We import toys and hobby electronics and sell to retail chains, which reopen our prices every year. Our customers want a foldable mini camera quadcopter that goes into a coat pocket, opens by hand in seconds and films their garden or living room. Beginners fly it, so it must hold its place indoors without help, and notice walls on all four sides. Some orders will leave out the wall sensing to reach a lower shelf price.

It sends full-HD video to a phone, and the pilot tilts the view from the handset. Buyers use their own micro-USB B leads, at 5 V and 0.5 A. They may plug in a cold or hot pack, and charging must then refuse to start. Flying is indoors, or outdoors in calm, dry air.

The maker moulds plastics and assembles by hand. Its moulds may have two slides at most, and its line has screwdrivers and soldering irons but no robots.

| Need | Target or limit |
|---|---|
| Yearly volume | 100,000 |
| Folded, wall sensing fitted | within 145 × 100 × 85 mm |
| Flying mass | 210 g at most |
| Supply | 3.7 V nominal |
| Power in hover | 22 W |
| Time in hover | 18 min |
| Full lift | at least 1.6 times the weight |
| View | level to straight down |
| Open arm, pushed sideways at its motor | stays put up to 1.5 N |
| Wall sensing | from 0.8 m |
| Charging | only from 0 to 45 °C |
| Cost at the factory gate | 24 US dollars |

# The design

**What 18 minutes in a pocket asks of the rotors**

I take 174 g as the design mass, so each of four rotors carries 0.174 × 9.81 / 4 = 0.43 N. I size them for 0.45 N. One 2 Ah cell at 3.7 V holds 7.4 Wh. At 22 W that lasts 20 minutes, so 18 minutes use 89% of it. A second cell of 42 g would bring the craft to 216 g, over the limit.

The power therefore has to come down through rotor size. For the same lift it falls roughly as the diameter grows. With 129 mm rotors I estimate 22 W for the rotors alone. With 110 mm it would be about 26 W, and the rotors alone would empty the cell in 17 minutes. So the rotors are 129 mm, and the folding has to cope with them.

**Folding 129 mm rotors into 145 mm**

| Layout | Result |
|---|---|
| One-piece propellers, motors 104 mm apart when folded | 104 + 129 = 233 mm long; turned across, 129 mm is too wide |
| Folding blades, all arms on one level, end to end | arms of 56 mm at most; even swung straight out, the discs cut 6 mm into the 45 mm wide body |
| Folding blades, arms on two levels | 131 mm long; chosen |

The rear arms hinge in the tail's shoulders and fold forward, high up. The front arms hinge behind the camera and fold backward, low down. Hinge to motor is 77 mm at the rear and 80 mm at the front. Folded, the front rotors reach up to z 27.8 above the ground, just under the body's shoulders at 28.6, and their blades lie under the rear arms at 28.2.

The blades turn freely, so a loose one could swing out to 36 + 59 = 95 mm from the middle, where 50 are allowed. A bought silicone band therefore comes in the box with every craft, 6 mm wide, 1.5 mm thick and 190 mm round; on the folded craft it stretches to about 230 mm. It goes on just behind the head, where all eight blades overlap for 9 mm. They reach 42 mm from the middle there, so with the band the craft is 2 × (42 + 1.5) = 87 mm wide at that place, less than its 88 mm elsewhere. The band comes off before flight, and the model leaves it out.

Open, neighbouring front and rear axes stand 144 mm apart, which leaves 15 mm between the discs. The rear discs reach a little over the tail's shoulders, and their tips pass about 4 mm above them. The craft stands on two short feet of the belly and two long legs on the rear arms.

**Rotors and their supply**

| | Hover | Full power |
|---|---|---|
| Speed | 6,450 rpm | 8,600 rpm |
| Lift per rotor | 0.45 N | 0.8 N |
| Torque needed | 0.0046 N m | 0.008 N m |
| Motor gives | 0.006 N m rated | 0.008 N m peak |

The motor is a bought 1503 outrunner of 4,200 rpm per volt, driving directly. At full power it needs 8,600 / 4,200 = 2.05 V, plus 3.9 A × 0.42 Ω = 1.64 V, which is all that the cell has. Its 2 mm shaft runs in two 2 × 5 × 2.5 bearings. Four motors take 16 A at peak. The cell is rated at 15 C, or 30 A, and its protection board and plug at 20 A.

Each blade turns freely on a shoulder screw, 5.5 mm from the rotor's axis, and spin throws it out. At full speed it pulls with 0.00082 kg × 0.0257 m × (900 rad/s)² = 17 N.

**Arms that stay open**

Each arm's eye turns on a 5 mm post, on an acetal shim. Thrust tries to rock it with 0.8 N × 80 mm = 64 N mm. An O-ring under the hinge screw's flange presses the eye down with about 25 N, and at the hub's 3.65 mm radius that resists 91 N mm. Rubber slackens with age, and a loss of 30% would let the arm rock; how soon that comes is to be tested. A boss in the cover or frame holds the screw's head, so the post is held at both ends.

A steel leaf drops into a notch of the eye at each end of the swing. Leaf and O-ring together should hold 0.15 N m, or 0.15 / 0.08 = 1.9 N at the motor.

**Looking down, and holding still**

The camera pod hangs between two cheeks under the chin. A 6 mm stepper with a 136:1 gear lies inside it on the tilt axis, so there is no linkage. One step is 18 / 136 = 0.13°, and 340 steps a second turn it 45° a second. The pod weighs about 5 g. Even 10 mm off the axis that asks 0.0005 N m, against 0.005 rated. It homes on the level stop and counts from there; a servo's position sensor would only add cost. A felt washer drags on the pod, so that gear backlash doesn't shake the picture.

Satellites don't help indoors. A second camera in the belly watches the floor instead, and one bought Wi-Fi module serves both cameras. The second front lens is a dummy, for looks.

**Wall sensing that can be left out**

Sensors built into the body would be paid for in every order, so they sit in a head that plugs into the cover. Four infrared emitters flash in turn, and one receiver under a dome hears the echoes from all sides. Four receivers would cost more. The ports look out at about z 65, nearly 15 mm above the highest part of the rear rotors. A rib on the plug lets the head in one way only. Orders without the head get a self-adhesive polycarbonate label of 17 × 13 mm on its flat seat, which closes the socket's mouth of 13 × 5 mm; it isn't in the model yet.

**Pieces, materials and tools**

At 100,000 a year moulds pay, and ABS in walls of about 1.2 mm keeps the shells cheap and light. Shells open in the direction of draw, and windows run to an edge wherever they can. The rear arm needs two slides for its hollow leg, which is the limit.

| Pieces | Material | Process |
|---|---|---|
| Body shells, arms, covers, pod, cheeks, head shells, pack case, button | ABS | injection moulding |
| Light guide, arm lenses, head face, dome | PC | injection moulding |
| Camera face | acrylic | injection moulding |
| Blades, two hands | PA6, which bends where ABS would crack | injection moulding |
| Receiver boot | TPE | injection moulding |
| Detent leaves | stainless spring steel 301 | cropped from strip, formed on a multi-slide |
| Blade screws | cold-heading steel C10C | headed, thread rolled |
| Boards | FR4 | etched, reflowed |

Motors, cell, cameras, video module, tilt motor, connectors and standard screws are bought.

**Wires through a turning hinge**

Three 0.75 mm wires run along each arm, round the hub and out through a window in the eye, close to the axis, where the swing moves them least. How many swings they bear is to be tested. The frame pinches them ahead of the main board. They carry too much for a small plug, so they stand up beside the board and are soldered from above. Lights, tilt and video have plugs.

**Building and opening it**

The belly takes the floor camera, the video module, the camera pod and the front arms. The frame goes on next, then the rear arms and the main board. After soldering, the cover is screwed on from below, and the rear blades follow. Head and pack go in last.

For service the head pulls out with about 15 N, and the blades unscrew. An arm's cover surrounds the hinge hub, so it comes off only once the arm is off its post, and for that the body must be opened. The pack slides out at the tail after a press on its latch. Its case is welded, so a worn cell means a new pack. The weld takes an ultrasonic welder, which the brief's line doesn't list: the maker must be asked for one, or the case needs screws.

**Check against the brief**

| Need | Verdict |
|---|---|
| Folded size | Met with the band on: 131 × 88 × 76 mm, over the dome, with the guards off and the blades laid along the arms; without the band a loose blade can stick out |
| Opening in seconds | To be timed: band off, four arms out, four guards on; the guards' grip, still to be designed, decides it |
| Mass | To be weighed: 174 g as designed, but piece estimates add up to nearer 185 g, or 203 g with guards, only 7 g under the limit |
| Supply | Met: one 3.7 V cell |
| 22 W, 18 min in hover | Power missed by estimate: the motors take 4 × 2.2 A × 2.5 V = 22 W, and video, control and lights 0.67 A × 3.7 V = 2.5 W more; 18 min then use all of a new cell, so an aged one will fall short; missed further with guards on, as 0.50 N a rotor takes 22 × (0.50 / 0.45)^1.5 = 26 W, in all 28 W, or 16 min; craft and guards together must come down to 0.183 × (19.5 / 22)^(2/3) = 0.169 kg; to be tested |
| Lift | 4 × 0.8 / 1.81 = 1.8 times the weight of 185 g by estimate, 1.6 with guards; that is at 3.7 V, and a lower cell lifts less, so with guards the mass must come down here too; to be tested |
| View | Met: 0 to 90° |
| Open arm | 1.9 N estimated; to be tested |
| Holding place indoors | To be tested; a plain, shiny floor gives the camera little to follow, and if the craft drifts there, the floor camera must change |
| Wall sensing | About 1 m expected; to be tested |
| Full-HD video | 1080p camera; the link to the phone is to be tested |
| Buyers' USB leads | Met: micro-USB B socket, charging at 0.5 A with the pack taken out |
| Charging | Thermistor stops it outside 0 to 45 °C; to be tested |
| Volume | Moulding, stamping and heading suit 100,000 a year; whether the hand line keeps up with 58 screws a craft has to be worked out |
| Cost | Not costed; pieces, guards, band and labour must be added up against the 24 US dollars before release; served by ABS shells, the stepper without a sensor, one video module and one receiver |

I accept one weak spot: a full charge takes over 2 Ah / 0.5 A = 4 hours. Another stays open. The front arm's stop bears only 8.3 mm from the hinge, so a knock at the motor reaches it nearly tenfold; what its ABS tower stands must be calculated, and the tower thickened if that is too little.

The rotors have no guards, and that I don't accept: beginners fly indoors, and blades can cut hands and hurt eyes. Four clip-on guards must come with every craft, 18 g at most in all, as full lift is 1.6 times the weight only up to 3.2 / (1.6 × 9.81) = 0.204 kg.

The model that follows has no guards: a shape that keeps fingers out at 18 / 4 = 4.5 g each, and its grip on the arm, have still to be worked out. With guards the craft would be 203 − 169 = 34 g too heavy to hover on 22 W; where to save that, or which motor wastes less, is still open. The release waits for both.

design.py (build123d, millimetres) builds the pieces and their assembly, and ends with product, the parts list, where each made piece names the folder of its shop programs. Its other words: bodies: what moves as one, the first standing still; joins: how the copies of a body hold; joints: a tree, each at 0 in the pose drawn; after: joints that move first; holds_by: the pair that keeps a setting, or hand, or load; stops: copies that meet at the end of a range; cables: drawn only; order: each copy with the way it comes from, and how far; show: about six seconds of the product at work; comes_out: pulls right out; bends: pressed aside as the other moves; limbs: a latch, tab or flap that bends as part of its piece; yearly: how many are made in a year; spec: the ratings, loads, sizes and flows of such a product; drives: what moves each axis; tools: tool points with their payload; balances: it walks, flies, swims or balances. Part 1 of 3:

FILE: design.py
"""Folding camera quadcopter, folded. x runs from nose to tail, -y is its left side, z = 0 is the plane of the leg tips."""

from functools import cache
from math import atan2, cos, degrees, hypot, radians, sin, tan

from build123d import *


# Mouldings. Outlines are corners (a, b, radius); a half outline is mirrored by both().
WALL = 1.2
DRAFT = 1.0
RIB_DRAFT = 0.6
SEAM_GAP = 0.1
PILOT = {1.4: 1.1, 1.7: 1.35, 2: 1.6}  # thread-forming screw: its pilot hole
CLEAR = {1.4: 1.6, 1.6: 1.8, 1.7: 1.9}  # its clearance hole
WELL = {1.4: 3.1, 1.7: 3.8}  # the well that its head lies in
BOSS = {1.4: 3.2, 1.7: 3.8}  # its boss

# Body
WAIST, SHOULDER, TAIL_X = 22.5, 30.8, 59
NOSE = [(-63, 0, 60), (-62, 14, 4.5), (-36, WAIST, 6)]
REAR = [(17.5, WAIST, 2), (28, SHOULDER, 4), (TAIL_X, SHOULDER, 9)]
SPLIT_Z = 32  # seam of belly and frame, and top of the frame's deck
DECK_Z = SPLIT_Z - WALL
POCKET_X, POCKET_TOP = 17.3, 39.3  # recess of the rear arm
COVER_SEAM = [(-70, 38.6), (-36, 38.6), (POCKET_X - 0.3, 43.3), (POCKET_X, POCKET_TOP), (70, POCKET_TOP)]
TAIL_SEAM = 46.8  # behind it the frame's wall rises to the roof, and the cover is let into it
ROOF = [  # x, crown height, crease y and z, edge y and z
    (-65, 38.6, 12, 38.3, 15, 37),
    (-58, 41.7, 12, 41.3, 15.5, 39.4),
    (-46, 46.8, 12, 46.4, 19.2, 39.9),
    (-36, 50.7, 11, 50.1, 22.3, 39.8),
    (-26, 51.9, 10.5, 51.3, 22.5, 40.6),
    (-8, 51.9, 10.5, 51.3, 22.5, 42.1),
    (17, 50.9, 10.5, 50.3, 22.5, 44.5),
    (30, 49.6, 10.5, 49, 30.8, 42.1),
    (42, 46.4, 10.5, 45.9, 30.8, 42),
    (54, 43.2, 10.5, 42.9, 30.8, 41.7),
    (62, 41.3, 10.5, 41.1, 30.8, 40.5),
]
SPINE_SIDE = [(27, 38), (27, 49.4), (36, 48.7, 20), (53.5, 45.4, 2), (59, 38)]
SPINE_PLAN = [(23.7, 7.2), (35.3, 15.3), (60.3, 14.2)]
PANEL = [(-67, 18), (-57.6, 18), (-57.6, 13.9), (-45.5, 11.6, 1)]
PANEL_PROUD = 0.3
COVER_SCREWS = [(-39.5, 16.5), (47, 12)]
PANEL_SCREW = (-52.5, 6.5)
TOWER_TOP, TOWER_SEAT = 37, 36.4
BELLY_Z, BELLY_ROUND = 6, 3
TUB = [(-33.3, 20.5), (TAIL_X, 20.5, 3.6)]
TRAY_Z = 28.6  # underside of the rear shoulders
CHIN = [(-68, 30.5), (-61, 27.2, 6), (-54, 25.2, 20), (-43, 23, 20), (-33, 19.6)]
CHIN_LEAN, BAY_Z = 7, 24.4
BAND_Z, BAND_X = 29, -46  # light band round the nose
LUG = [(-35.3, 17), (-35.3, 31.2, 5), (-17, 31.2, 6), (-10, 17)]  # housing of the front hinge
LUG_TOP, HOOD_Z, WING_X, WING_Y = 10, 18.4, -34, (28.2, 24.6)
HOOD_SLOPE = [(31.6, 21.2), (22.6, 26.8)]
FOOT_AT, FOOT_ROOT, FOOT_TIP = (-26.9, 25.8), (6, 4.6), (3.4, 2.4)
FRAME_SCREWS = [(-43.2, 9.5, DECK_Z), (47.5, 23.3, 35.5)]  # x, y, height of the joint
VENT_AT, VENT_SIZE, VENT_PITCH, VENTS = 8, (26, 1.4), 3, 7
RAIL_Y, GUIDE_X, GUIDE_Y = 15.5, (-4, 12), 19.6  # the pack slides on two rails, between round ribs

# Hinges
POST_D, EYE_BORE, HUB_D, EYE_R, EYE_WALL = 5, 5.15, 7.3, 6.4, 1.5  # post and bore taper alike
SHIM_T, RING_CORD, RING_SPACE = 0.3, 1, 0.75  # an O-ring 5 x 1 presses the eye on its shim with 25 N, so that full thrust doesn't rock it
HINGE_HEAD, HINGE_FLANGE, HEAD_SOCKET_D = (3.8, 2), (7, 0.5), 6.2  # the hinge screw's head, and the boss that holds it from above
DECK_PAD, SPAR_TOP = [(20, 19.4), (43.5, 19.4), (43.5, 28), (29, 28), (20, 21)], 34.8  # under the rear post, and across the deck
STOP_REACH, STOP_PIN = (2.5, 8.3), (-32.6, 25.6, 2.4)  # the front stop along the open arm, and x, y and size of the frame's pin in it
NOTCH_R, NOTCH_DEPTH = 1.8, 0.55  # detent and O-ring hold 0.15 N m, which is 2 N at the motor
LEAF_T, LEAF_W, LEAF_HALF, LEAF_BEND_R, LEAF_ANGLE, LEAF_FLANK, LEAF_PRELOAD = 0.4, 3.6, 10.8, 1.6, 38, 1, 0.3
LEAF_RISE = (2 * LEAF_BEND_R + LEAF_T) * (1 - cos(radians(LEAF_ANGLE))) + LEAF_FLANK * sin(radians(LEAF_ANGLE))
LEAF_FOOT = ((LEAF_BEND_R + LEAF_T / 2) * (tan(radians(LEAF_ANGLE / 2)) + tan(radians(LEAF_ANGLE))) + LEAF_FLANK) * cos(radians(LEAF_ANGLE))  # half the width of its nose
LEAF_BACK = EYE_R - NOTCH_DEPTH - LEAF_PRELOAD + LEAF_RISE + LEAF_T  # from the hinge's axis
SEAT_SPAN, SEAT_DEPTH = (9.6, 12), (5.3, 9.2)  # the pillars behind a leaf
WINDOW_AT, WINDOW_W, WINDOW_H = 208, 5.4, 3.5  # where the wires leave the eye

# Arms, in their own frame: the hinge at the origin, x toward the motor, y outward, z as in the product
ARM_WALL, ARM_COVER_T, CUP_R, WELL_R, BUMPER_R = 1.15, 1, 9.9, 8.7, 1.2
FLOOR_DROP = 3  # from the cup's rim to the motor's seat
REAR_ARM = dict(
    hinge=(31, 25.5), swing=125, motor=(77, 5), outer=9.3, inner=1.3, root=(32.3, 38.7), rim=35.3, screws=[(21, 5.3), (60, 5.3)],
    top=[(-12, 38.7), (13.2, 38.7), (14.2, 40.5), (62, 40.5, 12), (67.4, 38.6, 3), (69.6, 35.3), (100, 35.3)],
    bottom=[(-12, 32.3), (13.2, 32.3), (14.4, 28.2), (100, 28.2)], bumper=(-2.98, -9.1))
FRONT_ARM = dict(
    hinge=(-22.2, 24.8), swing=118, motor=(80.2, 5.7), outer=9.7, inner=1.7, root=(10.3, 18.1), rim=12.8, screws=[(19, 2.8), (63, 5.2)],
    top=[(-12, 18.1), (65.2, 18.1, 12), (70.6, 16.1, 3), (72.8, 12.8), (100, 12.8)],
    bottom=[(-12, 10.3), (24, 10.3, 20), (56, 5.7, 20), (100, 5.7)], bumper=(-3.2, -9.19))
FRONT_ROOT = (14, -1.6)  # the front arm runs straight this far, with its inner side here
LEG_SIDE = [(82.6, 33), (85.4, 34), (90.6, 28.7, 1.5), (89.9, 21.4), (87.5, 0, 0.7), (84.9, 0, 0.7), (84, 23, 4), (82.3, 27)]
LEG_PANEL = [(1.15, -1), (3.1, 21.2)]  # half widths of the recess in its outer face
LEG_FRONT = [(1.75, -0.1), (3.6, 21.4), (3.8, 28.2), (3.6, 34)]  # half widths
LENS = [(24.3, 28.2), (29.5, 34.8, 4), (49.5, 34.8, 6), (53.5, 28.2)]  # window of the arm light
LIGHT_SIZE, LIGHT_T = (22, 5), 1  # light board
ARM_LIGHT_AT = (39, 4.2)
NOSE_LIGHT_AT = (-49, 25.7)  # its back and its lower edge

# Motor 1503 and blades
BELL_D, BELL_Z, BELL_TOP = 19.4, 3.3, 10.7  # over the motor's seat
STATOR_D, STACK, STACK_Z, SLOTS, POLES = 15, 3, 3.9, 9, 12
SHAFT_D, BEARING_D, BEARING_W, TUBE_D, TUBE_H = 2, 5, 2.5, 6.4, 7.6
MOUNT_R, MOUNT_ANGLES, BASE_T = 5, (60, 180, 300), 2.4
PIVOT_R, CAP_D, CAP_T = 5.5, 18.4, 2.4
ROOT_D, ROOT_H, ROOT_BORE, BLADE_MID = 7.3, 6.05, 3.6, 3.6
ROOT_RIM, ROOT_WELL = (6.9, 7.3), 4.9  # diameter and top of the rim round the screw's head, and the well inside it
PIN_HEAD, PIN_SHOULDER, PIN_THREAD = (4.6, 0.9), (3.4, 6.3), (2, 2.4)  # diameter, length
BLADE = [  # distance from the pivot, leading edge y and z, trailing edge y and z, thickness
    (2.4, 2.1, 3.6, -2.1, 3.6, 1.7),
    (4.2, 2.3, 3.7, -2.3, 3.5, 1.7),
    (7, 3, 4.7, -3.2, 2.8, 1.5),
    (11, 4.5, 6, -5.4, 1.6, 1.3),
    (18, 5.8, 6.4, -7.6, 1, 1.2),
    (28, 5.7, 5.9, -7.8, 1.1, 1.1),
    (40, 4.7, 5.2, -6.5, 1.8, 1),
    (51, 3.3, 4.6, -4.6, 2.7, 0.9),
    (56.5, 2, 4.2, -3.5, 3.3, 0.8),
    (59, -0.4, 3.9, -2.7, 3.6, 0.7),
]
BLADE_LAND, CAMBER = 0.5, 0.035
CHORD_STEPS, FULLNESS = [0, 0.2, 0.45, 0.75, 1], [0, 0.85, 1, 0.65, 0]  # how thick the section is along its chord
ROTOR_POSE = {"rear": (120, (180, 180)), "front": (110, (179, 176))}  # outer pivot; outer and inner blade, in the arm's frame

# Camera
TILT_AT, TILT_POSE = (-43, 15), 5
POD_W, POD_H, POD_NOSE, POD_ROUND = 21.5, 18, 10.3, 2.8
FACE_RIM, FACE_SUNK, FACE_T, EYES, EYE_D = 1.3, 0.8, 1, [(4.8, 1), (-4.8, 1)], 6.4
POD_SCREW = (-3.4, 6.2)
POD_SLOTS = [(0.6, 6.6, 3.4, 5.4), (-7.8, -4.3, -2.3, 3.4)]  # for the flex, and for the motor's JST SH plug of 5 x 2.8
GEAR_D, GEAR_L, GEAR_NOSE, GEAR_SHAFT, GEAR_FLAT, SHAFT_PRESS = 6, 16.3, 4, 2, 1.5, 0.03
PIN_D, PIN_END, STOP_LUG = 3, 7.5, (1.8, 2.8, 4.1)  # the left pivot, the y of its tip, and the lug's thickness and radii
TILT_WASHER = (3.1, 5, 0.5)  # felt, whose drag keeps the pod still within the gear's backlash
CHEEK_Y = (11.05, 15)
CHEEK = [(-52.5, 9, 3), (-33.4, 9), (-33.4, BAY_Z), (-38.4, BAY_Z), (-38.4, 20.5), (-52.5, 20.5, 3)]
CHEEK_SCREW, CHEEK_KEY = (-35.4, 12.9), (1.1, 5.8)  # the key lies across the cheek's top, in a slot of the chin
SENSOR_W, SENSOR_T, BARREL = 8.5, 3, (5.4, 0.9)  # both camera modules
FLOW_X = 42
VIDEO_AT, VIDEO_SIZE, VIDEO_HOLES = (8, 10.4), (34, 25, 1), [(-14.8, 10.3), (14.8, -10.3)]

# Obstacle head
HEAD_X, HEAD_HALF, HEAD_ROUND, HEAD_Z = (-27.2, -21.3), 9.7, 2.6, (59.7, 70.4, 71.2)
HEAD_SIDE = [(-27.2, 58), (-3.8, 58), (0.2, 63, 2), (0.2, 67.8, 2), (-2.6, 72.5), (-27.2, 72.5)]
WING = [(-20.3, 9), (-19.6, 11.7, 1), (-16.5, 12.4, 3), (-8, 12.1), (-0.2, 13.3, 0.5), (1.6, 7, 1), (1.8, 0)]
WING_Z, PORT_AT, PORT_SIZE = (62.5, 67.9), (-12.5, 65.3), (3.2, 1.8)
STALK, STALK_HALF = [(-19.3, 54.2), (-7.9, 54.2), (-2.6, 60.8), (-14.3, 60.8)], 3.5
STALK_PAD = [(-15.2, 54.6, 0.5), (-9.7, 54.6, 0.5), (-6.6, 58.8, 0.5), (-12.1, 58.8, 0.5)]
HEAD_FOOT, HEAD_FOOT_Z = [(-22.9, 0), (-22.7, 7, 1.8), (-4.3, 7, 1.8), (-4.1, 0)], (52, 55)
DOME_X, DOME_D, DOME_TOP, DOME_ROUND = -17, 5.3, 76.6, 1.8
DOME_CONE = (2.5, 42)  # depth and half angle of the hollow in its top, which mirrors level light down to the receiver
DOME_SEAT, DOME_FLANGE, DOME_BORE = HEAD_Z[1] - WALL, (6.6, 1), (3.2, 2)
BOOT, BOOT_WALL, BOOT_SQUEEZE = (-21.7, -13, -5, 5), 0.8, 0.2  # shuts the emitters' light out of the receiver
HEAD_FACE_Z, HEAD_EYES, FACE_PORT = 65.05, [(0, 0, 8.6), (-6.5, 2.1, 3.6)], 3.4
PLUG_X, SPIGOT, SPIGOT_Z, CATCH_Z = -13.5, (11.6, 4.8), 42.9, 44.4
SPIGOT_KEY = (1.3, 2)  # a rib on its front end, so that the head goes in one way only
HEADER_Z, HEADER_PITCH, SOCKET_H = 44.6, 2, 4.5  # 2.0 mm pin header and socket
HEAD_SCREWS = [(-6.8, 68.3, 2.9, 6), (-10, 57.3, 1.2, 4)]  # x, z, head's seat y, length
HEAD_BOARD_AT, HEAD_BOARD, HEAD_LEAD = (-13.3, 63.7), (23.2, 16.4, 0.8), (-11.9, 1.6)  # x and pitch of its lead's holes

# Main board and button
BOARD_AT, BOARD_SIZE, BOARD_HOLES = (3, 37), (79, 31, 1), [(-33.5, 12.5), (39.3, 12.5)]
BOARD_TOP = BOARD_AT[1] + BOARD_SIZE[2]
BUTTON_X, BUTTON_D, BUTTON_Z, BUTTON_PLAY, SWITCH_H, SWITCH_TRAVEL = -30, 6.5, (47.9, 48.9, 51.9), 0.3, 12.5, 0.25
SWITCH_W, SWITCH_BODY, SWITCH_SPAN, SWITCH_PADS, PLUNGER_D = 6, 3.5, 9, (8, 4.5), 3.5  # tactile switch 6 x 6
BARO_AT = (20, 0)
MOTOR_PADS = {"front": (-22.2, 13), "rear": (26.5, 11)}  # the middle one of three
PAD_PITCH, BATTERY_PAD, AERIAL_PAD = 2.2, (-22.5, 3), (41, 0)
SOCKETS = {"nose light": (-30.6, 7.6), "tilt": (-31.4, -7.6), "left light": (17, -12.3), "right light": (17, 12.3), "video": (-1.4, -12.3)}
WIRE_GRIP, FRONT_CLIP, REAR_CLIP = 0.7, (-23.2, 17.5), (31, 14.4)  # the gaps that pinch a motor's wires ahead of their pads
NOSE_SLOT, SIDE_SLOT = (-39.2, 0, 4, 14), (-17.6, 17.5, 6, 3.8)  # ways through the deck, clear of the board; each passes a JST SH plug of 5 x 2.8

# Battery pack
PACK_X, PACK_HALF, PACK_Z, PACK_WALL = (-9.9, 61.8), 18.7, (13.3, 24, 30.5), 1.1
PACK_TAIL, GRIP_RIBS = (66, 10), (61, 63, 65)  # the end that finger and thumb hold
KEEL_Y, KEEL = 13.7, (1.1, 1.5)  # two keels pass notches in the belly's mouth, and keep out a pack that is upside down
CELL_SIZE, CELL_X, CELL_LEDGE = (56, 34, 12), 4.2, (4, 22, 4)  # high-rate pouch cell, with its protection board on a ledge
PACK_BOARD_AT, PACK_BOARD, PACK_BOARD_HOLES = (-1.3, 20.7), (14.6, 33, 1), [(4.6, 13.8), (4.6, -13.8)]
CELL_PAD, THERMISTOR_PAD, CHARGE_LIGHT = (-0.7, 5), (2.3, 9.3), (-1.6, 9.3)
WELD_STEP, WELD_PLAY, WELD_RIDGE = 0.6, 0.1, (0.3, 0.4)  # the step that locates the lid, its play, and height and width of the energy director
PACK_VENTS = (-2, 6, 1.2, 3, 5)  # x, length, width, pitch, count
LATCH_PLAY, LATCH_STOP = 0.25, 2.3  # behind the barb, and under the tongue's end
TONGUE_X, TONGUE_W, TONGUE_T, TONGUE_ROOT = (44, 66.3), 10, 2, 12  # the lid is as thick for that far ahead; 5 N free the latch
BARB_X, BARB_H, LATCH_BEND = (52, 55), 1.1, 5
BLADE_PLUG, BLADE_PITCH, PLUG_EAR = (5.6, 12, 4.6), 6, (-12.9, 8.6)  # two-pole blade connector
USB_AT = 11.7  # micro-USB B socket


# Outlines and drafted solids
SIDE, FRONT = Plane.XZ, Plane.YZ  # SIDE is extruded toward -y, FRONT toward +x


def both(half):
    """A half outline in y >= 0, closed by its mirror image."""
    return half + [(c[0], -c[1], *c[2:]) for c in half[::-1] if c[1]]


def across(half):
    """A half section in a >= 0, closed by its mirror image."""
    return half + [(-c[0], *c[1:]) for c in half[::-1] if c[0]]


def twins(*spots):
    return [(x, side * y, *rest) for x, y, *rest in spots for side in (1, -1)]


def polar(r, angle, at=(0, 0)):
    return at[0] + r * cos(radians(angle)), at[1] + r * sin(radians(angle))


def span(a0, a1, b0, b1, r=0):
    return [(a0, b0, r), (a1, b0, r), (a1, b1, r), (a0, b1, r)]


def oblong(a, b, long, wide, r=0):
    return span(a - long / 2, a + long / 2, b - wide / 2, b + wide / 2, r)


def closed(line, level):
    """An open side line, closed at a level above or below it."""
    return line + [(line[-1][0], level), (line[0][0], level)]


def outline(corners, inset=0.0):
    """The closed wire through rounded corners, moved in by inset."""
    spots = [Vector(*c[:2]) for c in corners]
    sense = 1 if sum(p.cross(q).Z for p, q in zip(spots, spots[1:] + spots[:1])) > 0 else -1
    turns = []
    for k, spot in enumerate(spots):
        a, b = (spot - spots[k - 1]).normalized(), (spots[(k + 1) % len(spots)] - spot).normalized()
        tip = spot + Vector(-a.Y - b.Y, a.X + b.X) * (sense * inset / (1 + a.dot(b)))
        turn = atan2(a.cross(b).Z, a.dot(b)) * sense
        r = max(corners[k][2] - (inset if turn > 0 else -inset), 0.2) if any(corners[k][2:]) else 0
        run = r * tan(abs(turn) / 2)
        turns.append((tip - a * run, tip + (b - a).normalized() * (r / cos(turn / 2) - r) if r else None, tip + b * run))
    edges = []
    for (start, middle, end), following in zip(turns, turns[1:] + turns[:1]):
        if middle is not None:
            edges.append(Edge.make_three_point_arc(start, middle, end))
        if (following[0] - end).length > 1e-6:
            edges.append(Edge.make_line(end, following[0]))
    return Wire(edges)


def prism(corners, start, end, inset=0.0, on=Plane.XY):
    return Solid.extrude(on.offset(start) * Face(outline(corners, inset)), on.z_dir * (end - start))


def drafted(corners, start, end, inset=0.0, draft=DRAFT, edge=0.0, on=Plane.XY):
    """An extrusion that has its size at start and narrows toward end, where its edge may be rounded."""
    lean = abs(end - start) * tan(radians(draft))
    solid = Solid.make_loft([on.offset(start) * outline(corners, inset), on.offset(end) * outline(corners, inset + lean)], ruled=True)
    far = max(solid.faces(), key=lambda f: f.center().dot(on.z_dir) * (end - start))
    return solid.fillet(edge, far.edges()) if edge else solid


def rib(corners, root, tip, on=Plane.XY):
    """A rib that has its size at the tip."""
    return drafted(corners, tip, root, draft=-RIB_DRAFT, on=on)


def peg(a, b, root, tip, d, draft=RIB_DRAFT, on=Plane.XY):
    """A boss, or the core pin of a hole, that has its size at the tip."""
    base = Plane(on.from_local_coords((a, b, root)), on.x_dir, on.z_dir * (1 if tip > root else -1))
    high = abs(tip - root)
    return Solid.make_cone(d / 2 + high * tan(radians(draft)), d / 2, high, base) if draft else Solid.make_cylinder(d / 2, high, base)


def bore(a, b, start, end, d, on=Plane.XY):
    return peg(a, b, start, end, d, 0, on)


def lead_in(a, b, mouth, way, d, size=0.3, on=Plane.XY):
    """The chamfer at the mouth of a hole that runs that way."""
    return peg(a, b, mouth - way * 0.01, mouth + way * (size + 0.1), d - 0.2, 45, on)


def pilot(a, b, mouth, floor, screw, on=Plane.XY):
    return [bore(a, b, mouth, floor, PILOT[screw], on), lead_in(a, b, mouth, 1 if floor > mouth else -1, PILOT[screw], 0.25, on)]


def cored_pilot(a, b, mouth, room, screw):
    """A tapered pilot that runs up to the wall of the room, so that no sink shows over its boss."""
    return [one(peg(a, b, mouth + 12, mouth, PILOT[screw] + 0.05, -RIB_DRAFT) & room), lead_in(a, b, mouth, 1, PILOT[screw], 0.25)]


def one(shape):
    """The largest solid of what a boolean gives."""
    return max(shape.solids(), key=lambda s: s.volume)


def paired(*solids):
    """Solids on the right side, and their mirror images on the left."""
    return [*solids, *(s.mirror(Plane.XZ) for s in solids)]


def cut(*tools):
    for tool in tools:
        add(tool, mode=Mode.SUBTRACT)


def eased(rows, count):
    """Rows at even steps on curves that pass through the given ones without overshoot."""
    rates = [[(v - u) / (b[0] - a[0]) for u, v in zip(a, b)] for a, b in zip(rows, rows[1:])]
    slopes = [rates[0], *([2 * p * q / (p + q) if p * q > 0 else 0 for p, q in zip(a, b)] for a, b in zip(rates, rates[1:])), rates[-1]]
    out = []
    for i in range(count):
        x = rows[0][0] + (rows[-1][0] - rows[0][0]) * i / (count - 1)
        k = min(sum(r[0] <= x for r in rows) - 1, len(rows) - 2)
        h = rows[k + 1][0] - rows[k][0]
        t = (x - rows[k][0]) / h
        out.append([(1 + 2 * t) * (1 - t) ** 2 * a + t * (1 - t) ** 2 * h * p + t * t * (3 - 2 * t) * b + t * t * (t - 1) * h * q for a, b, p, q in zip(rows[k], rows[k + 1], slopes[k], slopes[k + 1])])
    return out


# Body: the skin
PLAN = both(NOSE + REAR)
LEAN = tan(radians(DRAFT))


@cache
def roof(depth=0.0):
    """All that lies under the back's surface, or under a surface that much deeper: a crown, a soft crease and a slope each side."""
    sections = []
    for x, crown, y1, z1, y2, z2 in eased(ROOF, 22):
        fall, y1, crown, z1 = (z1 - z2) / (y2 - y1), y1 - 0.35 * depth, crown - 1.08 * depth, z1 - 1.08 * depth
        height = lambda y: crown - (crown - z1) * (y / y1) ** 2 if y <= y1 else z1 - fall * (y - y1)
        soften = (fall - 2 * (crown - z1) / y1) * 0.4
        half = [(y, height(y) - soften * (y == y1)) for y in (y1 * 0.35, y1 - 3.6, y1 - 1.8, y1, y1 + 1.8, y1 + 3.6, y1 + 7, y1 + 13, 33)]
        points = [Vector(x, y, z) for y, z in [(-y, z) for y, z in half[::-1]] + [(0, crown)] + half]
        steps = [3.7, 6.9, 8.7, 10.5, 12.3, 14.1, 17.5, 23.5, 33]
        back = Edge.make_spline(points, parameters=[-s for s in steps[::-1]] + [0] + steps)
        foot = [points[-1], Vector(x, 33, 15), Vector(x, -33, 15), points[0]]
        sections.append(Wire([back, *(Edge.make_line(p, q) for p, q in zip(foot, foot[1:]))]))
    return Solid.make_loft(sections)


def spine(depth=0.0):
    """The raised middle of the back, which stands out where the shoulders fall away."""
    return one(prism(SPINE_SIDE, -20, 20, depth, SIDE) & drafted(both(SPINE_PLAN), SPINE_SIDE[0][1], 50, depth * 1.2, 30))


@cache
def upper_skin(depth=0.0, edge=0.0):
    """The body above the belly's seam, or the room that far inside it."""
    body = one(drafted(PLAN, SPLIT_Z, 56, depth) & roof(depth))
    if edge:
        top = max(body.faces(), key=lambda f: f.center().Z)
        body = body.fillet(edge, top.outer_wire().edges())
    return body


def panel_zone(inset=0.0):
    return drafted(both(PANEL), SPLIT_Z - 1, 56, inset, -RIB_DRAFT)


def cover_screw_bosses(spots):
    return [one(peg(x, y, 54, TOWER_SEAT, BOSS[1.4] + 0.2) & roof(WALL / 2)) for x, y in spots]


def plug_way(floor):
    """The way of the head's spigot through the cover, with a slot in front for its key."""
    front, half, key = PLUG_X - SPIGOT[0] / 2 - 0.1, SPIGOT[1] / 2 + 0.1, SPIGOT_KEY[1] / 2 + 0.15
    return drafted(both([(front - SPIGOT_KEY[0] - 0.1, key), (front, key), (front, half), (2 * PLUG_X - front, half)]), floor, 54, draft=-RIB_DRAFT)


def tail_rim(depth=0.0):
    """The room that the cover leaves for the frame's wall round the tail, or that much more."""
    return drafted(span(TAIL_SEAM - SEAM_GAP - depth, 70, -40, 40), POCKET_TOP - 2, 55, draft=-DRAFT) - drafted(PLAN, SPLIT_Z, 56, WALL + 0.05 + depth)


def cover_room(depth):
    return one(upper_skin(depth) - tail_rim(depth))


def socket_mouth(arm):
    return arm["root"][1] + RING_SPACE + HINGE_FLANGE[1] + 0.05


def head_socket(arm, wall, room):
    """A boss that comes down from a wall over the hinge screw's head, so that the post is held at both ends."""
    mouth = socket_mouth(arm)
    hole = one(peg(*arm["hinge"], mouth + 9, mouth, HINGE_HEAD[0] + 0.08, -RIB_DRAFT) & room)
    return one(one(peg(*arm["hinge"], mouth + 9, mouth, HEAD_SOCKET_D) & wall) - hole - lead_in(*arm["hinge"], mouth, 1, HINGE_HEAD[0] + 0.08))


def leaf_pins(arm, root, tip):
    """Pins that keep a detent leaf in its seat."""
    x, y = arm["hinge"]
    return paired(*(peg(x + side * (LEAF_HALF - 1.4), y - LEAF_BACK, root, tip, 1.8) for side in (1, -1)))


def make_top_cover():
    half = SPIGOT[1] / 2 + 0.1
    with BuildPart() as cover:
        add(upper_skin(0, 0.7))
        add(spine())
        cut(cover_room(WALL), spine(WALL), tail_rim())
        cut(prism(closed(COVER_SEAM, 20), -40, 40, on=SIDE), panel_zone(-SEAM_GAP))
        add(prism(both(HEAD_FOOT), 51.2, HEAD_FOOT_Z[0], 0.2))  # seat of the head
        add(cover_screw_bosses(twins(*COVER_SCREWS)))
        for x, y in twins(*COVER_SCREWS):
            cut(*cored_pilot(x, y, TOWER_SEAT, roof(WALL + 0.1), 1.4))
        add([one(pin & roof(WALL / 2)) for pin in leaf_pins(REAR_ARM, 52, REAR_ARM["root"][1] + 0.1)])
        x, y = REAR_ARM["hinge"]
        add(paired(head_socket(REAR_ARM, roof(WALL / 2), roof(WALL + 0.1)), one(rib(span(x - 1.5, x + 1.5, y + 2.4, SHOULDER - 0.8), 50, socket_mouth(REAR_ARM)) & roof(WALL / 2))))
        # socket of the head: two end guides, and two springy tabs with barbs
        add([rib(oblong(PLUG_X + side * (SPIGOT[0] / 2 + 0.55), 0, 1.3, 5), 51.3, CATCH_Z + 0.5) for side in (1, -1)])
        add(paired(rib(span(PLUG_X - 2, PLUG_X + 2, half - 0.1, half + 0.95), 51.3, CATCH_Z - 0.6)))
        cut(plug_way(CATCH_Z - 1))
        add(paired(prism([(half + 0.2, CATCH_Z - 0.5), (half - 0.45, CATCH_Z - 0.05), (half - 0.45, CATCH_Z + 0.05), (half + 0.2, CATCH_Z + 0.7)], PLUG_X - 1.9, PLUG_X + 1.9, on=FRONT)))
        add(one(bore(BUTTON_X, 0, BUTTON_Z[1] + BUTTON_PLAY, 54, BUTTON_D + 2.4) & roof(WALL / 2)))  # the button's sleeve
        cut(bore(BUTTON_X, 0, BUTTON_Z[0], 54, BUTTON_D + 0.3), lead_in(BUTTON_X, 0, BUTTON_Z[1] + BUTTON_PLAY, 1, BUTTON_D + 0.3))
    return cover.part


def make_nose_panel():
    with BuildPart() as panel:
        add(drafted(PLAN, SPLIT_Z, 56, -0.1) & roof(-PANEL_PROUD))
        add(panel_zone(), mode=Mode.INTERSECT)
        cut(one(drafted(PLAN, SPLIT_Z - 1, 56, WALL - 0.1) & roof(WALL - PANEL_PROUD)))
        add(cover_screw_bosses(twins(PANEL_SCREW)))
        for x, y in twins(PANEL_SCREW):
            cut(*cored_pilot(x, y, TOWER_SEAT, roof(WALL - PANEL_PROUD + 0.1), 1.4))
    return panel.part


def make_button():
    flange, shoulder, top = BUTTON_Z
    with BuildPart() as button:
        add(bore(0, 0, flange, shoulder, BUTTON_D + 1.8))
        add(peg(0, 0, shoulder, top, BUTTON_D - 0.1, DRAFT))
        fillet(button.edges().sort_by(Axis.Z)[-1], 0.6)
        cut(bore(0, 0, flange, BOARD_TOP + SWITCH_H, PLUNGER_D - 0.05), lead_in(0, 0, flange, 1, PLUNGER_D))  # pressed on the switch's plunger
    return button.part


# Frame
def stop_face(arm, offset, forward, along, back):
    """A wall that lies against the outer side of an open arm, on the right side of the body."""
    heading = arm["swing"] if forward else 180 - arm["swing"]
    normal = heading + (90 if forward else -90)
    return [polar(s, heading, polar(offset + t, normal, arm["hinge"])) for s, t in ((along[0], 0), (along[1], 0), (along[1], back), (along[0], back))]


def hood_line():
    """The outer face of the hood over the right front hinge, seen from the nose."""
    (y0, z0), (y1, z1) = HOOD_SLOPE
    return [(y0 + 2, z0 - 1.25), (y1, z1, 1.5), (WAIST, SPLIT_Z)]


def under_hood(depth):
    line = hood_line()
    return prism([(10, 5), (line[0][0], 5), *line, (10, SPLIT_Z)], -40, 0, depth, FRONT)


def hood_tie():
    """It ties the top of the front post to the top of the stop: the socket, a web, and a pin that goes into the stop."""
    (x, y, d), hinge = STOP_PIN, FRONT_ARM["hinge"]
    web = rib(span(x, hinge[0] - 2.3, y - 0.8, y + 0.8), SPLIT_Z, HOOD_Z) - bore(*hinge, HOOD_Z - 1, socket_mouth(FRONT_ARM), HINGE_FLANGE[0] + 0.6)
    pin = peg(x, y, SPLIT_Z, HOOD_Z - 3, d)
    pin = pin.chamfer(0.3, None, pin.edges().group_by(Axis.Z)[0])
    bridge = rib(span(WING_X - 0.6, x, y - 0.6, y + 1), SPLIT_Z, HOOD_Z)
    return [head_socket(FRONT_ARM, under_hood(0.7), under_hood(1.5)), *(one(solid & under_hood(0.7)) for solid in (web, pin, bridge))]


def hood():
    """Its skirt narrows downward like the lug below it."""
    line, plan = hood_line(), [(x, y - 5 * (y < 20), *r) for x, y, *r in LUG[:3]] + [(LUG[3][0] + 2.45, LUG[3][1] - 5)]
    outer = drafted(plan, HOOD_Z, SPLIT_Z + 1, draft=-DRAFT) & prism([(21.35, 12), (line[0][0], 12), *line, (21, SPLIT_Z)], -40, 0, on=FRONT)
    room = drafted(plan, HOOD_Z - 1, SPLIT_Z + 1, WALL) & under_hood(1.4)
    return one(outer - room)


def leaf_seat(arm, root, tip):
    """Two pillars, each with a rebate for one end of the detent leaf."""
    x, y = arm["hinge"]
    way = 1 if tip > root else -1
    reach = {1: SEAT_DEPTH[0], -1: SEAT_DEPTH[0] if arm is REAR_ARM else LEAF_BACK - 0.9}  # shorter against the lug's wall, where it would show as a sink
    return [one(rib(span(x + side * SEAT_SPAN[0], x + side * SEAT_SPAN[1], y - SEAT_DEPTH[1], y - reach[side]), root, tip)
                - prism(span(x, x + side * (LEAF_HALF + 0.15), y - LEAF_BACK, y), tip - way * LEAF_W, tip + way)) for side in (1, -1)]


FRONT_LEAF_Z, REAR_LEAF_Z = FRONT_ARM["root"][1] - 0.1 - LEAF_W, REAR_ARM["root"][1] - LEAF_W


def frame_wells():
    """Wells for screw heads, and sockets for the belly's rear bosses, under the deck."""
    x, y, z = FRAME_SCREWS[1]
    return [peg(a, b, DECK_Z - 0.1, TOWER_SEAT - WALL, WELL[1.4]) for a, b in twins(*COVER_SCREWS, PANEL_SCREW)] + paired(peg(x, y, DECK_Z - 0.1, z, BOSS[1.7] + 0.2))


def hinge_post(x, y, root, arm):
    """The post that an arm's eye turns on, with the pilot for its screw."""
    top = arm["root"][1] + RING_SPACE
    post = peg(x, y, root, top, POST_D)
    return one(post.chamfer(0.3, None, post.edges().group_by(Axis.Z)[-1]).cut(peg(x, y, root + 0.2, top, PILOT[2] + 0.05, -RIB_DRAFT), lead_in(x, y, top, -1, PILOT[2])))


def make_frame():
    rear_stop = stop_face(REAR_ARM, REAR_ARM["outer"], False, (-0.5, 18), WALL)
    with BuildPart() as frame:
        # side walls, standing on a deck that is let into the belly's rim
        add(upper_skin(0, 0.7))
        cut(drafted(PLAN, 56, SPLIT_Z + WALL, WALL - 12 * LEAN), prism(PLAN, SPLIT_Z, SPLIT_Z + WALL, 2.5))
        cut(prism(closed(COVER_SEAM[:-1] + [(TAIL_SEAM, POCKET_TOP), (TAIL_SEAM + 0.3, 56)], 60), -40, 40, on=SIDE), drafted(span(-70, PANEL[1][0] + SEAM_GAP, -30, 30), SPLIT_Z, 44, draft=-RIB_DRAFT))
        # recesses of the rear arms, whose back walls are the stops
        mouth = stop_face(REAR_ARM, REAR_ARM["outer"] + 0.5, False, (-3, 18), WALL)
        cut(*paired(drafted([(POCKET_X + 0.1, mouth[0][1]), mouth[0], mouth[1], (POCKET_X + 0.1, mouth[1][1])], SPLIT_Z, 44, draft=-RIB_DRAFT)))
        add(paired(one(drafted(rear_stop, SPLIT_Z, POCKET_TOP, draft=RIB_DRAFT) & drafted(PLAN, SPLIT_Z, 44))))
        add(prism(PLAN, DECK_Z, SPLIT_Z, WALL + 0.15))
        add(paired(hinge_post(*REAR_ARM["hinge"], SPLIT_Z, REAR_ARM), *leaf_seat(REAR_ARM, SPLIT_Z, REAR_LEAF_Z + LEAF_W)))
        # a pad under each rear post, spars across the deck, and webs from the leaves' seats to the side wall and the stop
        (x, y), mid = REAR_ARM["hinge"], sum(SEAT_SPAN) / 2
        add(paired(rib(DECK_PAD, DECK_Z, TRAY_Z + WALL + 0.05)))
        add([rib(oblong(x + side * mid, 0, WALL, 2 * (y - SEAT_DEPTH[1] + 0.5)), SPLIT_Z, SPAR_TOP) for side in (1, -1)])
        add(paired(rib([(POCKET_X - 1.5, WAIST - 1), (x - SEAT_SPAN[1] + 0.1, y - 6.9), (x - SEAT_SPAN[1] + 1, y - 5.6), (POCKET_X - 0.3, WAIST - 0.5)], SPLIT_Z, REAR_LEAF_Z + LEAF_W),
                   rib(span(rear_stop[3][0] - 0.1, x + SEAT_SPAN[0] + 0.5, y - SEAT_DEPTH[0] - 1, y - SEAT_DEPTH[0] + 0.3), SPLIT_Z, REAR_LEAF_Z)))
        # hoods over the front hinges
        add(paired(one(hood() - drafted(span(-40, WING_X + 0.3, 10, WING_Y[1] + 0.25), HOOD_Z - 1, SPLIT_Z + 1, draft=RIB_DRAFT))))
        add(paired(*hood_tie()))
        add(leaf_pins(FRONT_ARM, DECK_Z, FRONT_LEAF_Z + LEAF_W + 0.1))
        # towers of the cover's and the nose panel's screws
        for x, y in twins(*COVER_SCREWS, PANEL_SCREW):
            add(peg(x, y, SPLIT_Z, TOWER_TOP, WELL[1.4] + 2.4))
            cut(bore(x, y, TOWER_SEAT, TOWER_TOP, BOSS[1.4] + 0.4), bore(x, y, DECK_Z, TOWER_TOP, CLEAR[1.4]))
        x, y = COVER_SCREWS[0]
        add(paired(one(rib(span(x - 1.5, x + 1.5, y + 2, y + 6), SPLIT_Z, TOWER_TOP) & drafted(PLAN, SPLIT_Z, 44, WALL / 2))))
        # seats of the screws into the belly, and bosses for the main board and the battery plug
        x, y, z = FRAME_SCREWS[1]
        add(paired(peg(x, y, SPLIT_Z, z + WALL, BOSS[1.7] + 2.3)))
        cut(*frame_wells(), *(bore(x, y, z, z + WALL, CLEAR[1.7]) for x, y, z in twins(*FRAME_SCREWS)))
        for x, y in twins(*BOARD_HOLES):
            add(peg(x, y, SPLIT_Z, BOARD_AT[1], BOSS[1.7]))
            cut(*pilot(x, y, BOARD_AT[1], SPLIT_Z - 0.3, 1.7))
        for x, y in twins(PLUG_EAR):
            add(peg(x, y, DECK_Z, PACK_Z[1] + BLADE_PLUG[2] / 2, BOSS[1.4]))
            cut(*pilot(x, y, PACK_Z[1] + BLADE_PLUG[2] / 2, DECK_Z, 1.4))
        # ways and clips for the cables, the latch's window, and air holes over the battery
        cut(*(prism(oblong(*slot, 0.6), DECK_Z, SPLIT_Z) for slot in (NOSE_SLOT, *twins(SIDE_SLOT))))
        cut(*paired(prism(span(FRONT_CLIP[0] - 2, SIDE_SLOT[0], FRONT_CLIP[1] - WIRE_GRIP / 2, FRONT_CLIP[1] + WIRE_GRIP / 2), DECK_Z, SPLIT_Z)))  # the wires are pulled into it from the slot
        add(paired(*(peg(REAR_CLIP[0] + side * (WIRE_GRIP / 2 + 0.8), REAR_CLIP[1], SPLIT_Z, BOARD_AT[1] - 0.7, 1.6) for side in (1, -1))))
        cut(prism(span(BARB_X[0] - 0.6, BARB_X[1] + LATCH_PLAY, -TONGUE_W / 2 + 1, TONGUE_W / 2 - 1, 0.4), DECK_Z, SPLIT_Z))
        with Locations((3, 0, SPLIT_Z)), GridLocations(10, 12, 3, 2):
            Cylinder(3, 2 * WALL, mode=Mode.SUBTRACT)
    return frame.part


# Belly
def chin(depth=0.0):
    """The underside of the nose, or the room that far inside it."""
    plan = both(NOSE + [(-32 + 2 * depth, WAIST)])
    side = closed(CHIN[:-1] + [(CHIN[-1][0] + 6, CHIN[-1][1] - 2)], 40)
    body = one(drafted(plan, SPLIT_Z, 19, depth, CHIN_LEAN) & prism(side, -30, 30, depth, SIDE))
    return one(body & prism(span(-70, 0, -30, 30), BAY_Z + depth, 40)) if depth else body


def belly_bodies(depth=0.0):
    """Tub, rear shoulders and both front lugs, or the rooms that far inside them."""
    floor = BELLY_Z + depth
    tub = drafted(both(TUB), SPLIT_Z, floor, depth, edge=BELLY_ROUND - depth)
    tray = drafted(both([(-20, WAIST)] + REAR), SPLIT_Z, TRAY_Z + depth, depth, edge=2.6 - depth)
    lug = drafted([(-28, 11), *LUG[:3], (LUG[3][0] + 2.95, 11)], SPLIT_Z, floor, depth - (SPLIT_Z - HOOD_Z) * LEAN)
    lug = lug.fillet(BELLY_ROUND - depth, [e for e in lug.edges().group_by(Axis.Z)[0] if e.center().Y > 18])
    return [tub, tray, *paired(lug)]


def belly_notches():
    """What is cut down from the rim: the front arms' recesses, the light band and the battery's mouth."""
    (y0, z0), (y1, z1) = HOOD_SLOPE
    slant = (LUG[3][0] - LUG[2][0]) / (LUG[3][1] - LUG[2][1])
    recess = [(WING_X + 0.15, 17), (WING_X + 0.15, WING_Y[0]), (-40, WING_Y[0]), (-40, 36), (LUG[3][0] + 0.1 + 19 * slant, 36), (LUG[3][0] + 0.1, 17)]
    wing = [(WING_Y[1] + 0.1, HOOD_Z - SEAM_GAP), (WING_Y[1], z1 - 1.25), (y1 + 0.1, z1), (WAIST, SPLIT_Z + 1), (36, SPLIT_Z + 1), (36, HOOD_Z - SEAM_GAP)]
    return [*paired(drafted(recess, LUG_TOP, SPLIT_Z + 1, draft=-DRAFT), prism(wing, -40, -30, on=FRONT)),
            prism(span(-70, BAND_X, -30, 30), BAND_Z, SPLIT_Z + 1),
            drafted(span(50, 70, -PACK_HALF - 0.15, PACK_HALF + 0.15), PACK_Z[0] - 0.1, SPLIT_Z + 1, draft=-DRAFT),
            *paired(drafted(oblong(TAIL_X, KEEL_Y, 6, KEEL[0] + 0.5), PACK_Z[0] - KEEL[1] - 0.2, PACK_Z[0], draft=-DRAFT))]


def foot_cores():
    return paired(drafted(oblong(FOOT_AT[0] - 0.3, FOOT_AT[1], FOOT_ROOT[0] - 3.6, FOOT_ROOT[1] - 2.4, 0.9), BELLY_Z + WALL, 3.5, draft=8))


def light_clips(long, floor, back, low, on):
    """Two clips that take the ends of a light board, whose back stands at back."""
    clips = []
    for side in (1, -1):
        end = side * LIGHT_SIZE[0] / 2
        block = rib(span(long + end - side, long + end + side * 1.1, back - 1, back + LIGHT_T + 1), floor, low + 3, on)
        clips.append(one(block - prism(span(long, long + end + side * 0.1, back, back + LIGHT_T + 0.05), low, low + 4, on=on)))
    return clips


def make_belly():
    floor = BELLY_Z + WALL
    with BuildPart() as belly:
        add(chin())
        cut(drafted(both(NOSE + [(-25, WAIST)]), 19, BAY_Z, 2.8))  # the camera's bay
        add(belly_bodies())
        cut(*belly_bodies(WALL), chin(WALL), *belly_notches())
        # short feet
        foot = Solid.make_loft([Plane.XY.offset(z) * outline(oblong(*FOOT_AT, long, wide, wide * 0.45)) for z, (long, wide) in
                                ((0, FOOT_TIP), (BELLY_Z - 1.2, (FOOT_ROOT[0] - 0.4, FOOT_ROOT[1] - 0.4)), (BELLY_Z + 0.3, (FOOT_ROOT[0] + 2.4, FOOT_ROOT[1] + 2)))], ruled=True)
        add(paired(foot))
        cut(*foot_cores())
        # stops of the front arms: towers in the lugs' corners, cored for the frame's pins; and seats of the detent leaves
        x, y = FRONT_ARM["hinge"]
        inside = belly_bodies(WALL / 2)
        inside = one(inside[0].fuse(inside[2]))
        near, far, *_ = stop_face(FRONT_ARM, EYE_R - 0.03, True, STOP_REACH, WALL)
        tower = drafted([near, far, (WING_X - 0.4, WING_Y[0] - 0.2), (WING_X - 0.4, near[1] - 1)], floor - 0.3, HOOD_Z - SEAM_GAP, draft=RIB_DRAFT)
        add(paired(*(one(solid & inside) for solid in (tower, *leaf_seat(FRONT_ARM, floor - 0.3, FRONT_LEAF_Z + LEAF_W)))))
        cut(*paired(peg(*STOP_PIN[:2], floor + 0.6, HOOD_Z - SEAM_GAP, STOP_PIN[2] + 0.16, -RIB_DRAFT), lead_in(*STOP_PIN[:2], HOOD_Z - SEAM_GAP, -1, STOP_PIN[2] + 0.16, 0.2)))
        add(paired(rib(oblong(x + SEAT_SPAN[0] + 1, y - SEAT_DEPTH[1] - 1.5, WALL, 4), floor - 0.3, FRONT_LEAF_Z)))
        # the post's pedestal, on which the shim lies, ribbed to the stop, the lug's wall and the floor
        ribs = [oblong(x, y - 0.6, WALL, 13), span(x, x + 7.2, y - WALL / 2, y + WALL / 2), *(span(far[0], x, y + off - WALL / 2, y + off + WALL / 2) for off in (-1.1, 2.8))]
        add(paired(peg(x, y, floor - 0.3, LUG_TOP, HUB_D - 0.1), *(one(rib(corners, floor - 0.3, LUG_TOP) & inside) for corners in ribs)))
        cut(*paired(bore(x, y, floor, LUG_TOP, POST_D - 1)))
        add(paired(hinge_post(x, y, floor - 0.2, FRONT_ARM)))
        # bosses for the frame's screws, holes that reach the cover's, and the battery's rails
        for x, y, z in twins(*FRAME_SCREWS):
            add(peg(x, y, (BAY_Z if x < 0 else TRAY_Z) + WALL - 0.1, z, BOSS[1.7]))
            cut(*pilot(x, y, z, z - 5.4, 1.7))
        cut(*(bore(x, y, 0, SPLIT_Z, WELL[1.4] + 0.1) for x, y in twins(*COVER_SCREWS)))
        add(paired(rib(span(PACK_X[0] + 3, TAIL_X - 3.4, RAIL_Y - 0.55, RAIL_Y + 0.55), floor - 0.3, PACK_Z[0] - 0.1)))
        add(paired(*(one(peg(x, GUIDE_Y, floor, TRAY_Z - 1, 1.4) & inside) for x in GUIDE_X)))
        # bosses of the video module, vents under it, and the flow camera's seat
        for x, y in VIDEO_HOLES:
            add(peg(VIDEO_AT[0] + x, y, floor, VIDEO_AT[1], BOSS[1.4]))
            cut(*pilot(VIDEO_AT[0] + x, y, VIDEO_AT[1], floor - 0.3, 1.4))
        with BuildSketch(Plane.XY.offset(BELLY_Z)):
            with Locations((VENT_AT, 0)), GridLocations(0, VENT_PITCH, 1, VENTS):
                SlotOverall(VENT_SIZE[0] - 2, VENT_SIZE[1])
        extrude(amount=WALL, mode=Mode.SUBTRACT)
        with BuildSketch(Plane.XY.offset(floor)):
            with Locations((FLOW_X, 0)):
                RectangleRounded(SENSOR_W + 2.6, SENSOR_W + 2.6, 1)
                Rectangle(SENSOR_W + 0.2, SENSOR_W + 0.2, mode=Mode.SUBTRACT)
        extrude(amount=1.8)
        cut(bore(FLOW_X, 0, BELLY_Z, floor, BARREL[0] + 0.2))
        # in the chin: holes for the cheeks' screws, slots for their keys, the camera's cable way, and clips for the nose light
        cut(*(bore(x, y, BAY_Z, BAY_Z + WALL, CLEAR[1.4]) for x, y in twins(CHEEK_SCREW)), prism(span(-46.8, -35, -6.6, 6.6, 1), BAY_Z - 1, BAY_Z + WALL + 1))
        cut(*paired(prism(oblong(CHEEK[3][0] + CHEEK_KEY[0] / 2, CHEEK_Y[0], CHEEK_KEY[0] + 0.06, CHEEK_KEY[1] + 0.15), BAY_Z, BAY_Z + WALL)))
        add(light_clips(0, BAY_Z + WALL - 0.2, -NOSE_LIGHT_AT[0], NOSE_LIGHT_AT[1], Plane(origin=(0, 0, 0), x_dir=(0, 1, 0), z_dir=(0, 0, 1))))
    return belly.part


def band(inset, top, bottom):
    return drafted(both(NOSE + [(-30, WAIST)]), top, bottom, inset + (SPLIT_Z - top) * tan(radians(CHIN_LEAN)), CHIN_LEAN)


def make_light_guide():
    with BuildPart() as guide:
        add(band(0, SPLIT_Z, BAND_Z))
        add(band(WALL + 0.1, BAND_Z, BAND_Z - 0.5))  # lip behind the belly's rim
        cut(band(WALL, SPLIT_Z, DECK_Z - 0.4), band(2.3, DECK_Z, BAND_Z - 1))
        cut(prism(span(BAND_X - SEAM_GAP, 0, -30, 30), 20, 40))
    return guide.part


# Arms. The rear left and the front right one are built; the other two are their mirror images.
def arm_plan(arm):
    (x, y), rear = arm["motor"], arm is REAR_ARM
    reach = CUP_R * 2 ** 0.5
    cup = [(x - reach + y - arm["inner"], arm["inner"], 7), (x, y - reach, CUP_R), (x + reach, y, CUP_R), (x, y + reach, CUP_R), (x - reach + arm["outer"] - y, arm["outer"], 7)]
    on_tangent = lambda angle, level: ((EYE_R - level * sin(radians(angle))) / cos(radians(angle)), level)
    if rear:
        return cup + [(*on_tangent(130, arm["outer"]), 4), (*polar(EYE_R * 2 ** 0.5, 175), EYE_R), (*polar(EYE_R * 2 ** 0.5, 265), EYE_R), (*on_tangent(310, arm["inner"]), 8)]
    return cup + [(FRONT_ROOT[0], EYE_R, 30), (-EYE_R, EYE_R, EYE_R), (-EYE_R, -EYE_R, EYE_R), (*on_tangent(310, -EYE_R), EYE_R), (*on_tangent(310, FRONT_ROOT[1]), 6)]


def arm_base(arm):
    return arm["bottom"][-1][1]


def arm_walls(arm, inset, low, high):
    return drafted(arm_plan(arm), low, high, inset + (low - arm["root"][0]) * LEAN)


def under_arm(arm, lift=0.0):
    """All that lies under the arm's bottom line, or under a line that much higher."""
    return prism(closed(arm["bottom"], -20), -30, 30, -lift, SIDE)


def arm_room(arm, depth):
    """The channel inside an arm, open below, which ends under the motor's seat."""
    seat = arm["rim"] - FLOOR_DROP
    room = arm_walls(arm, depth, arm_base(arm) - 1, 45) & prism(closed(arm["top"], -20), -30, 30, depth, SIDE)
    return one(room - peg(*arm["motor"], 50, seat - depth, 2 * (CUP_R + 0.2 + depth)))


def eye_lining(arm, inset=0.0):
    """What thickens the eye's wall behind the detent notches."""
    sector = prism([(0, 0), polar(20, 130 if arm is REAR_ARM else 135), polar(20, 210), polar(20, 290)], 0, 50)
    return one((bore(0, 0, arm["root"][0] - 1, arm["root"][1] - 0.5, 2 * EYE_R - 1) & sector) - peg(0, 0, arm["root"][0] - 1, arm["root"][1], 2 * (EYE_R - EYE_WALL - inset) - 0.15))


def arm_notches(arm):
    """Openings that run up from the bottom edge: the wires' window, and the light's."""
    window = drafted(span(4, 9, -WINDOW_W / 2, WINDOW_W / 2), arm["root"][0] - 1, arm["root"][0] + WINDOW_H).rotate(Axis.Z, WINDOW_AT)
    light = prism([(LENS[0][0] - 0.8, LENS[0][1] - 1), *LENS[1:3], (LENS[3][0] + 0.6, LENS[3][1] - 1)], -arm["outer"] - 2, -arm["outer"] + 2, on=SIDE)
    return [window, light] if arm is REAR_ARM else [window]


def cover_level(arm, x):
    """The height of the arm's bottom at one of the cover's screws."""
    return arm["bottom"][0][1] if x < arm["bottom"][1][0] else arm_base(arm)


def leg():
    y = REAR_ARM["motor"][1]
    return one(prism(LEG_SIDE, -20, 20, on=SIDE) & prism([(y + a, z) for a, z in across(LEG_FRONT)], 70, 100, on=FRONT))


def leg_channel(start):
    """The hollow behind the leg, drawn by a slide that comes from start."""
    y = REAR_ARM["motor"][1]
    section = [(y + a, z) for a, z in across([(0.9, 4), (2.5, 21.4), (2.6, 26.5)])]
    channel = drafted(section, 82, 89, on=FRONT).fuse(prism(section, start, 82, on=FRONT))
    return one(channel & prism([(start, 0), (85.8, 0), (88.8, 28), (start, 28)], -20, 20, on=SIDE))

def leg_panel():
    panel = prism([(REAR_ARM["motor"][1] + a, z) for a, z in across(LEG_PANEL)], 80, 110, on=FRONT)
    return one(panel & prism([(86.95, -1), (89.5, 22), (110, 22), (110, -1)], -20, 20, on=SIDE))


def leg_pockets():
    """The slot in the leg's shoulder, and a pocket under the motor that cores it out."""
    y = REAR_ARM["motor"][1]
    return [drafted(oblong(88.3, y, 1.3, 2.2, 0.5), 34, 27.7), drafted(span(83.3, 85.3, y - 2.4, y + 2.4, 0.5), 33, 27.7)]


def build_arm(arm):
    (mx, my), (low, high), rim = arm["motor"], arm["root"], arm["rim"]
    seat = rim - FLOOR_DROP
    with BuildPart() as shell:
        add(arm_walls(arm, 0, arm_base(arm), max(z for _, z, *_ in arm["top"])))
        fillet(shell.edges().group_by(Axis.Z)[-1], 0.9)
        add(prism(closed(arm["top"], -20), -30, 30, on=SIDE), mode=Mode.INTERSECT)
        cut(arm_room(arm, ARM_WALL))
        add(eye_lining(arm))
        add(peg(0, 0, high - 0.5, low, HUB_D))
        cut(under_arm(arm), *arm_notches(arm))
        # bore of the hinge, and the detent's notches for folded and for open
        cut(peg(0, 0, low, high, EYE_BORE), lead_in(0, 0, low, 1, EYE_BORE + 0.1))
        for angle in (270, 270 - arm["swing"]):
            cut(peg(*polar(EYE_R - NOTCH_DEPTH + NOTCH_R, angle), high + 1, high - LEAF_W - 0.4, 2 * NOTCH_R, DRAFT))
        add(drafted(oblong(mx + arm["bumper"][0], my + arm["bumper"][1], 2 * BUMPER_R, 2 * BUMPER_R, BUMPER_R), arm_base(arm), rim, draft=RIB_DRAFT) - bore(mx, my, 0, 50, 2 * CUP_R - 1.2))  # folding stop
        if arm is REAR_ARM:
            add(leg())
            add(drafted(span(LEG_SIDE[-1][0], mx + CUP_R, my - 3.8, my + 3.8), arm_base(arm), seat - 0.5, draft=-DRAFT) & arm_room(arm, ARM_WALL / 2))
            cut(leg_panel(), leg_channel(80), *leg_pockets())
        # the motor's well, its screws, and holes for its shaft and wires
        cut(peg(mx, my, rim + 1, seat, 2 * WELL_R), peg(mx, my, rim + 8, rim, BELL_D + 0.8))
        cut(*(bore(*polar(MOUNT_R, a, (mx, my)), seat - 2, seat, CLEAR[1.6]) for a in MOUNT_ANGLES), bore(mx, my, seat - 2, seat, 4.8))
        cut(prism(oblong(mx - 7.6, my, 1.9, 4, 0.6), seat - 2, seat))
        # bosses for the cover
        for x, y in arm["screws"]:
            mouth = cover_level(arm, x) + 2.3
            add(one(peg(x, y, 45, mouth, BOSS[1.4]) & arm_room(arm, ARM_WALL / 2)))
            add(one(rib(span(x - 0.5, x + 0.5, y, y + 6), 45, mouth + 0.2) & arm_room(arm, ARM_WALL / 2)))
            cut(*cored_pilot(x, y, mouth, arm_room(arm, ARM_WALL + 0.1), 1.4))
    return shell.part


def cover_wells(arm):
    return [peg(x, y, cover_level(arm, x) - 1, cover_level(arm, x) + 1.3, WELL[1.4]) for x, y in arm["screws"]]


def build_arm_cover(arm):
    with BuildPart() as cover:
        add(arm_walls(arm, ARM_WALL + 0.12, arm_base(arm), arm["root"][1]) & under_arm(arm, ARM_COVER_T))
        cut(under_arm(arm), bore(0, 0, 0, 50, HUB_D + 0.25), eye_lining(arm, 0.12))
        for x, y in arm["screws"]:
            level = cover_level(arm, x)
            add(peg(x, y, level + 0.5, level + 2.3, WELL[1.4] + 1.8))
            cut(bore(x, y, level, level + 3, CLEAR[1.4]))
        cut(*cover_wells(arm))
        with Locations((*arm["motor"], arm_base(arm))), PolarLocations(4.5, 3, 120, 180):  # air for the motor
            Cylinder(1.1, 4, mode=Mode.SUBTRACT)
        if arm is REAR_ARM:
            cut(prism(span(LEG_SIDE[-1][0] - 0.15, 100, arm["motor"][1] - 3.95, arm["motor"][1] + 3.95), 20, 40))
            add(light_clips(ARM_LIGHT_AT[0], arm_base(arm) + 0.5, ARM_LIGHT_AT[1], arm_base(arm) + ARM_COVER_T, Plane.XY))
    return cover.part


def lens_hollow():
    outer, low = REAR_ARM["outer"], arm_base(REAR_ARM) + 2.1
    return drafted([(28, low), (30.6, 33.6, 2), (48.7, 33.6, 2), (50.6, low)], -outer + 3, -outer + 1.1, on=SIDE)


def build_arm_lens():
    outer, base = REAR_ARM["outer"], arm_base(REAR_ARM)
    with BuildPart() as lens:
        add(prism(LENS, -outer, -outer + ARM_WALL + 0.1, 0.08, SIDE))
        add(prism(span(LENS[0][0] + 0.6, LENS[3][0] + 1, base + ARM_COVER_T, LENS[1][1] + 1, 0.5), -outer + ARM_WALL + 0.1, -outer + ARM_WALL + 1.1, on=SIDE))  # flange
        cut(lens_hollow())
    return lens.part


def mirrored(part):
    with BuildPart() as other:
        add(part.mirror(Plane.XZ))
    return other.part


@cache
def make_rear_left_arm():
    return build_arm(REAR_ARM)


@cache
def make_front_right_arm():
    return build_arm(FRONT_ARM)


def make_rear_left_arm_cover():
    return build_arm_cover(REAR_ARM)


def make_front_right_arm_cover():
    return build_arm_cover(FRONT_ARM)


def make_left_arm_lens():
    return build_arm_lens()


def make_rear_right_arm():
    return mirrored(make_rear_left_arm())


def make_front_left_arm():
    return mirrored(make_front_right_arm())


def make_rear_right_arm_cover():
    return mirrored(make_rear_left_arm_cover())


def make_front_left_arm_cover():
    return mirrored(make_front_right_arm_cover())


def make_right_arm_lens():
    return mirrored(make_left_arm_lens())


def make_detent_leaf():
    """Its back lies on y = 0, and its nose points to +y."""
    turn, inner, outer = radians(LEAF_ANGLE), LEAF_BEND_R, LEAF_BEND_R + LEAF_T
    peak, shift, rise = LEAF_FOOT * tan(turn) + LEAF_T / 2, LEAF_T / 2 * tan(turn / 2), LEAF_T / 2 / cos(turn)
    half = [(0, peak - rise, inner), (LEAF_FOOT - shift, 0, outer), (LEAF_HALF, 0), (LEAF_HALF, LEAF_T), (LEAF_FOOT + shift, LEAF_T, inner), (0, peak + rise, outer)]
    with BuildPart() as leaf:
        add(prism(across(half), 0, LEAF_W))
    return leaf.part


# Rotors
def blade_sections():
    """Each section's place, and five points of its mean line with the thickness there."""
    for x, y0, z0, y1, z1, thick in eased(BLADE, 25):
        chord, land = y0 - y1, BLADE_LAND + max(thick - 1.2, 0)
        yield x, [(y0 - chord * s, z0 + (z1 - z0) * s + CAMBER * max(chord - 4.6, 0) * 4 * s * (1 - s), land + (thick - land) * full) for s, full in zip(CHORD_STEPS, FULLNESS)]
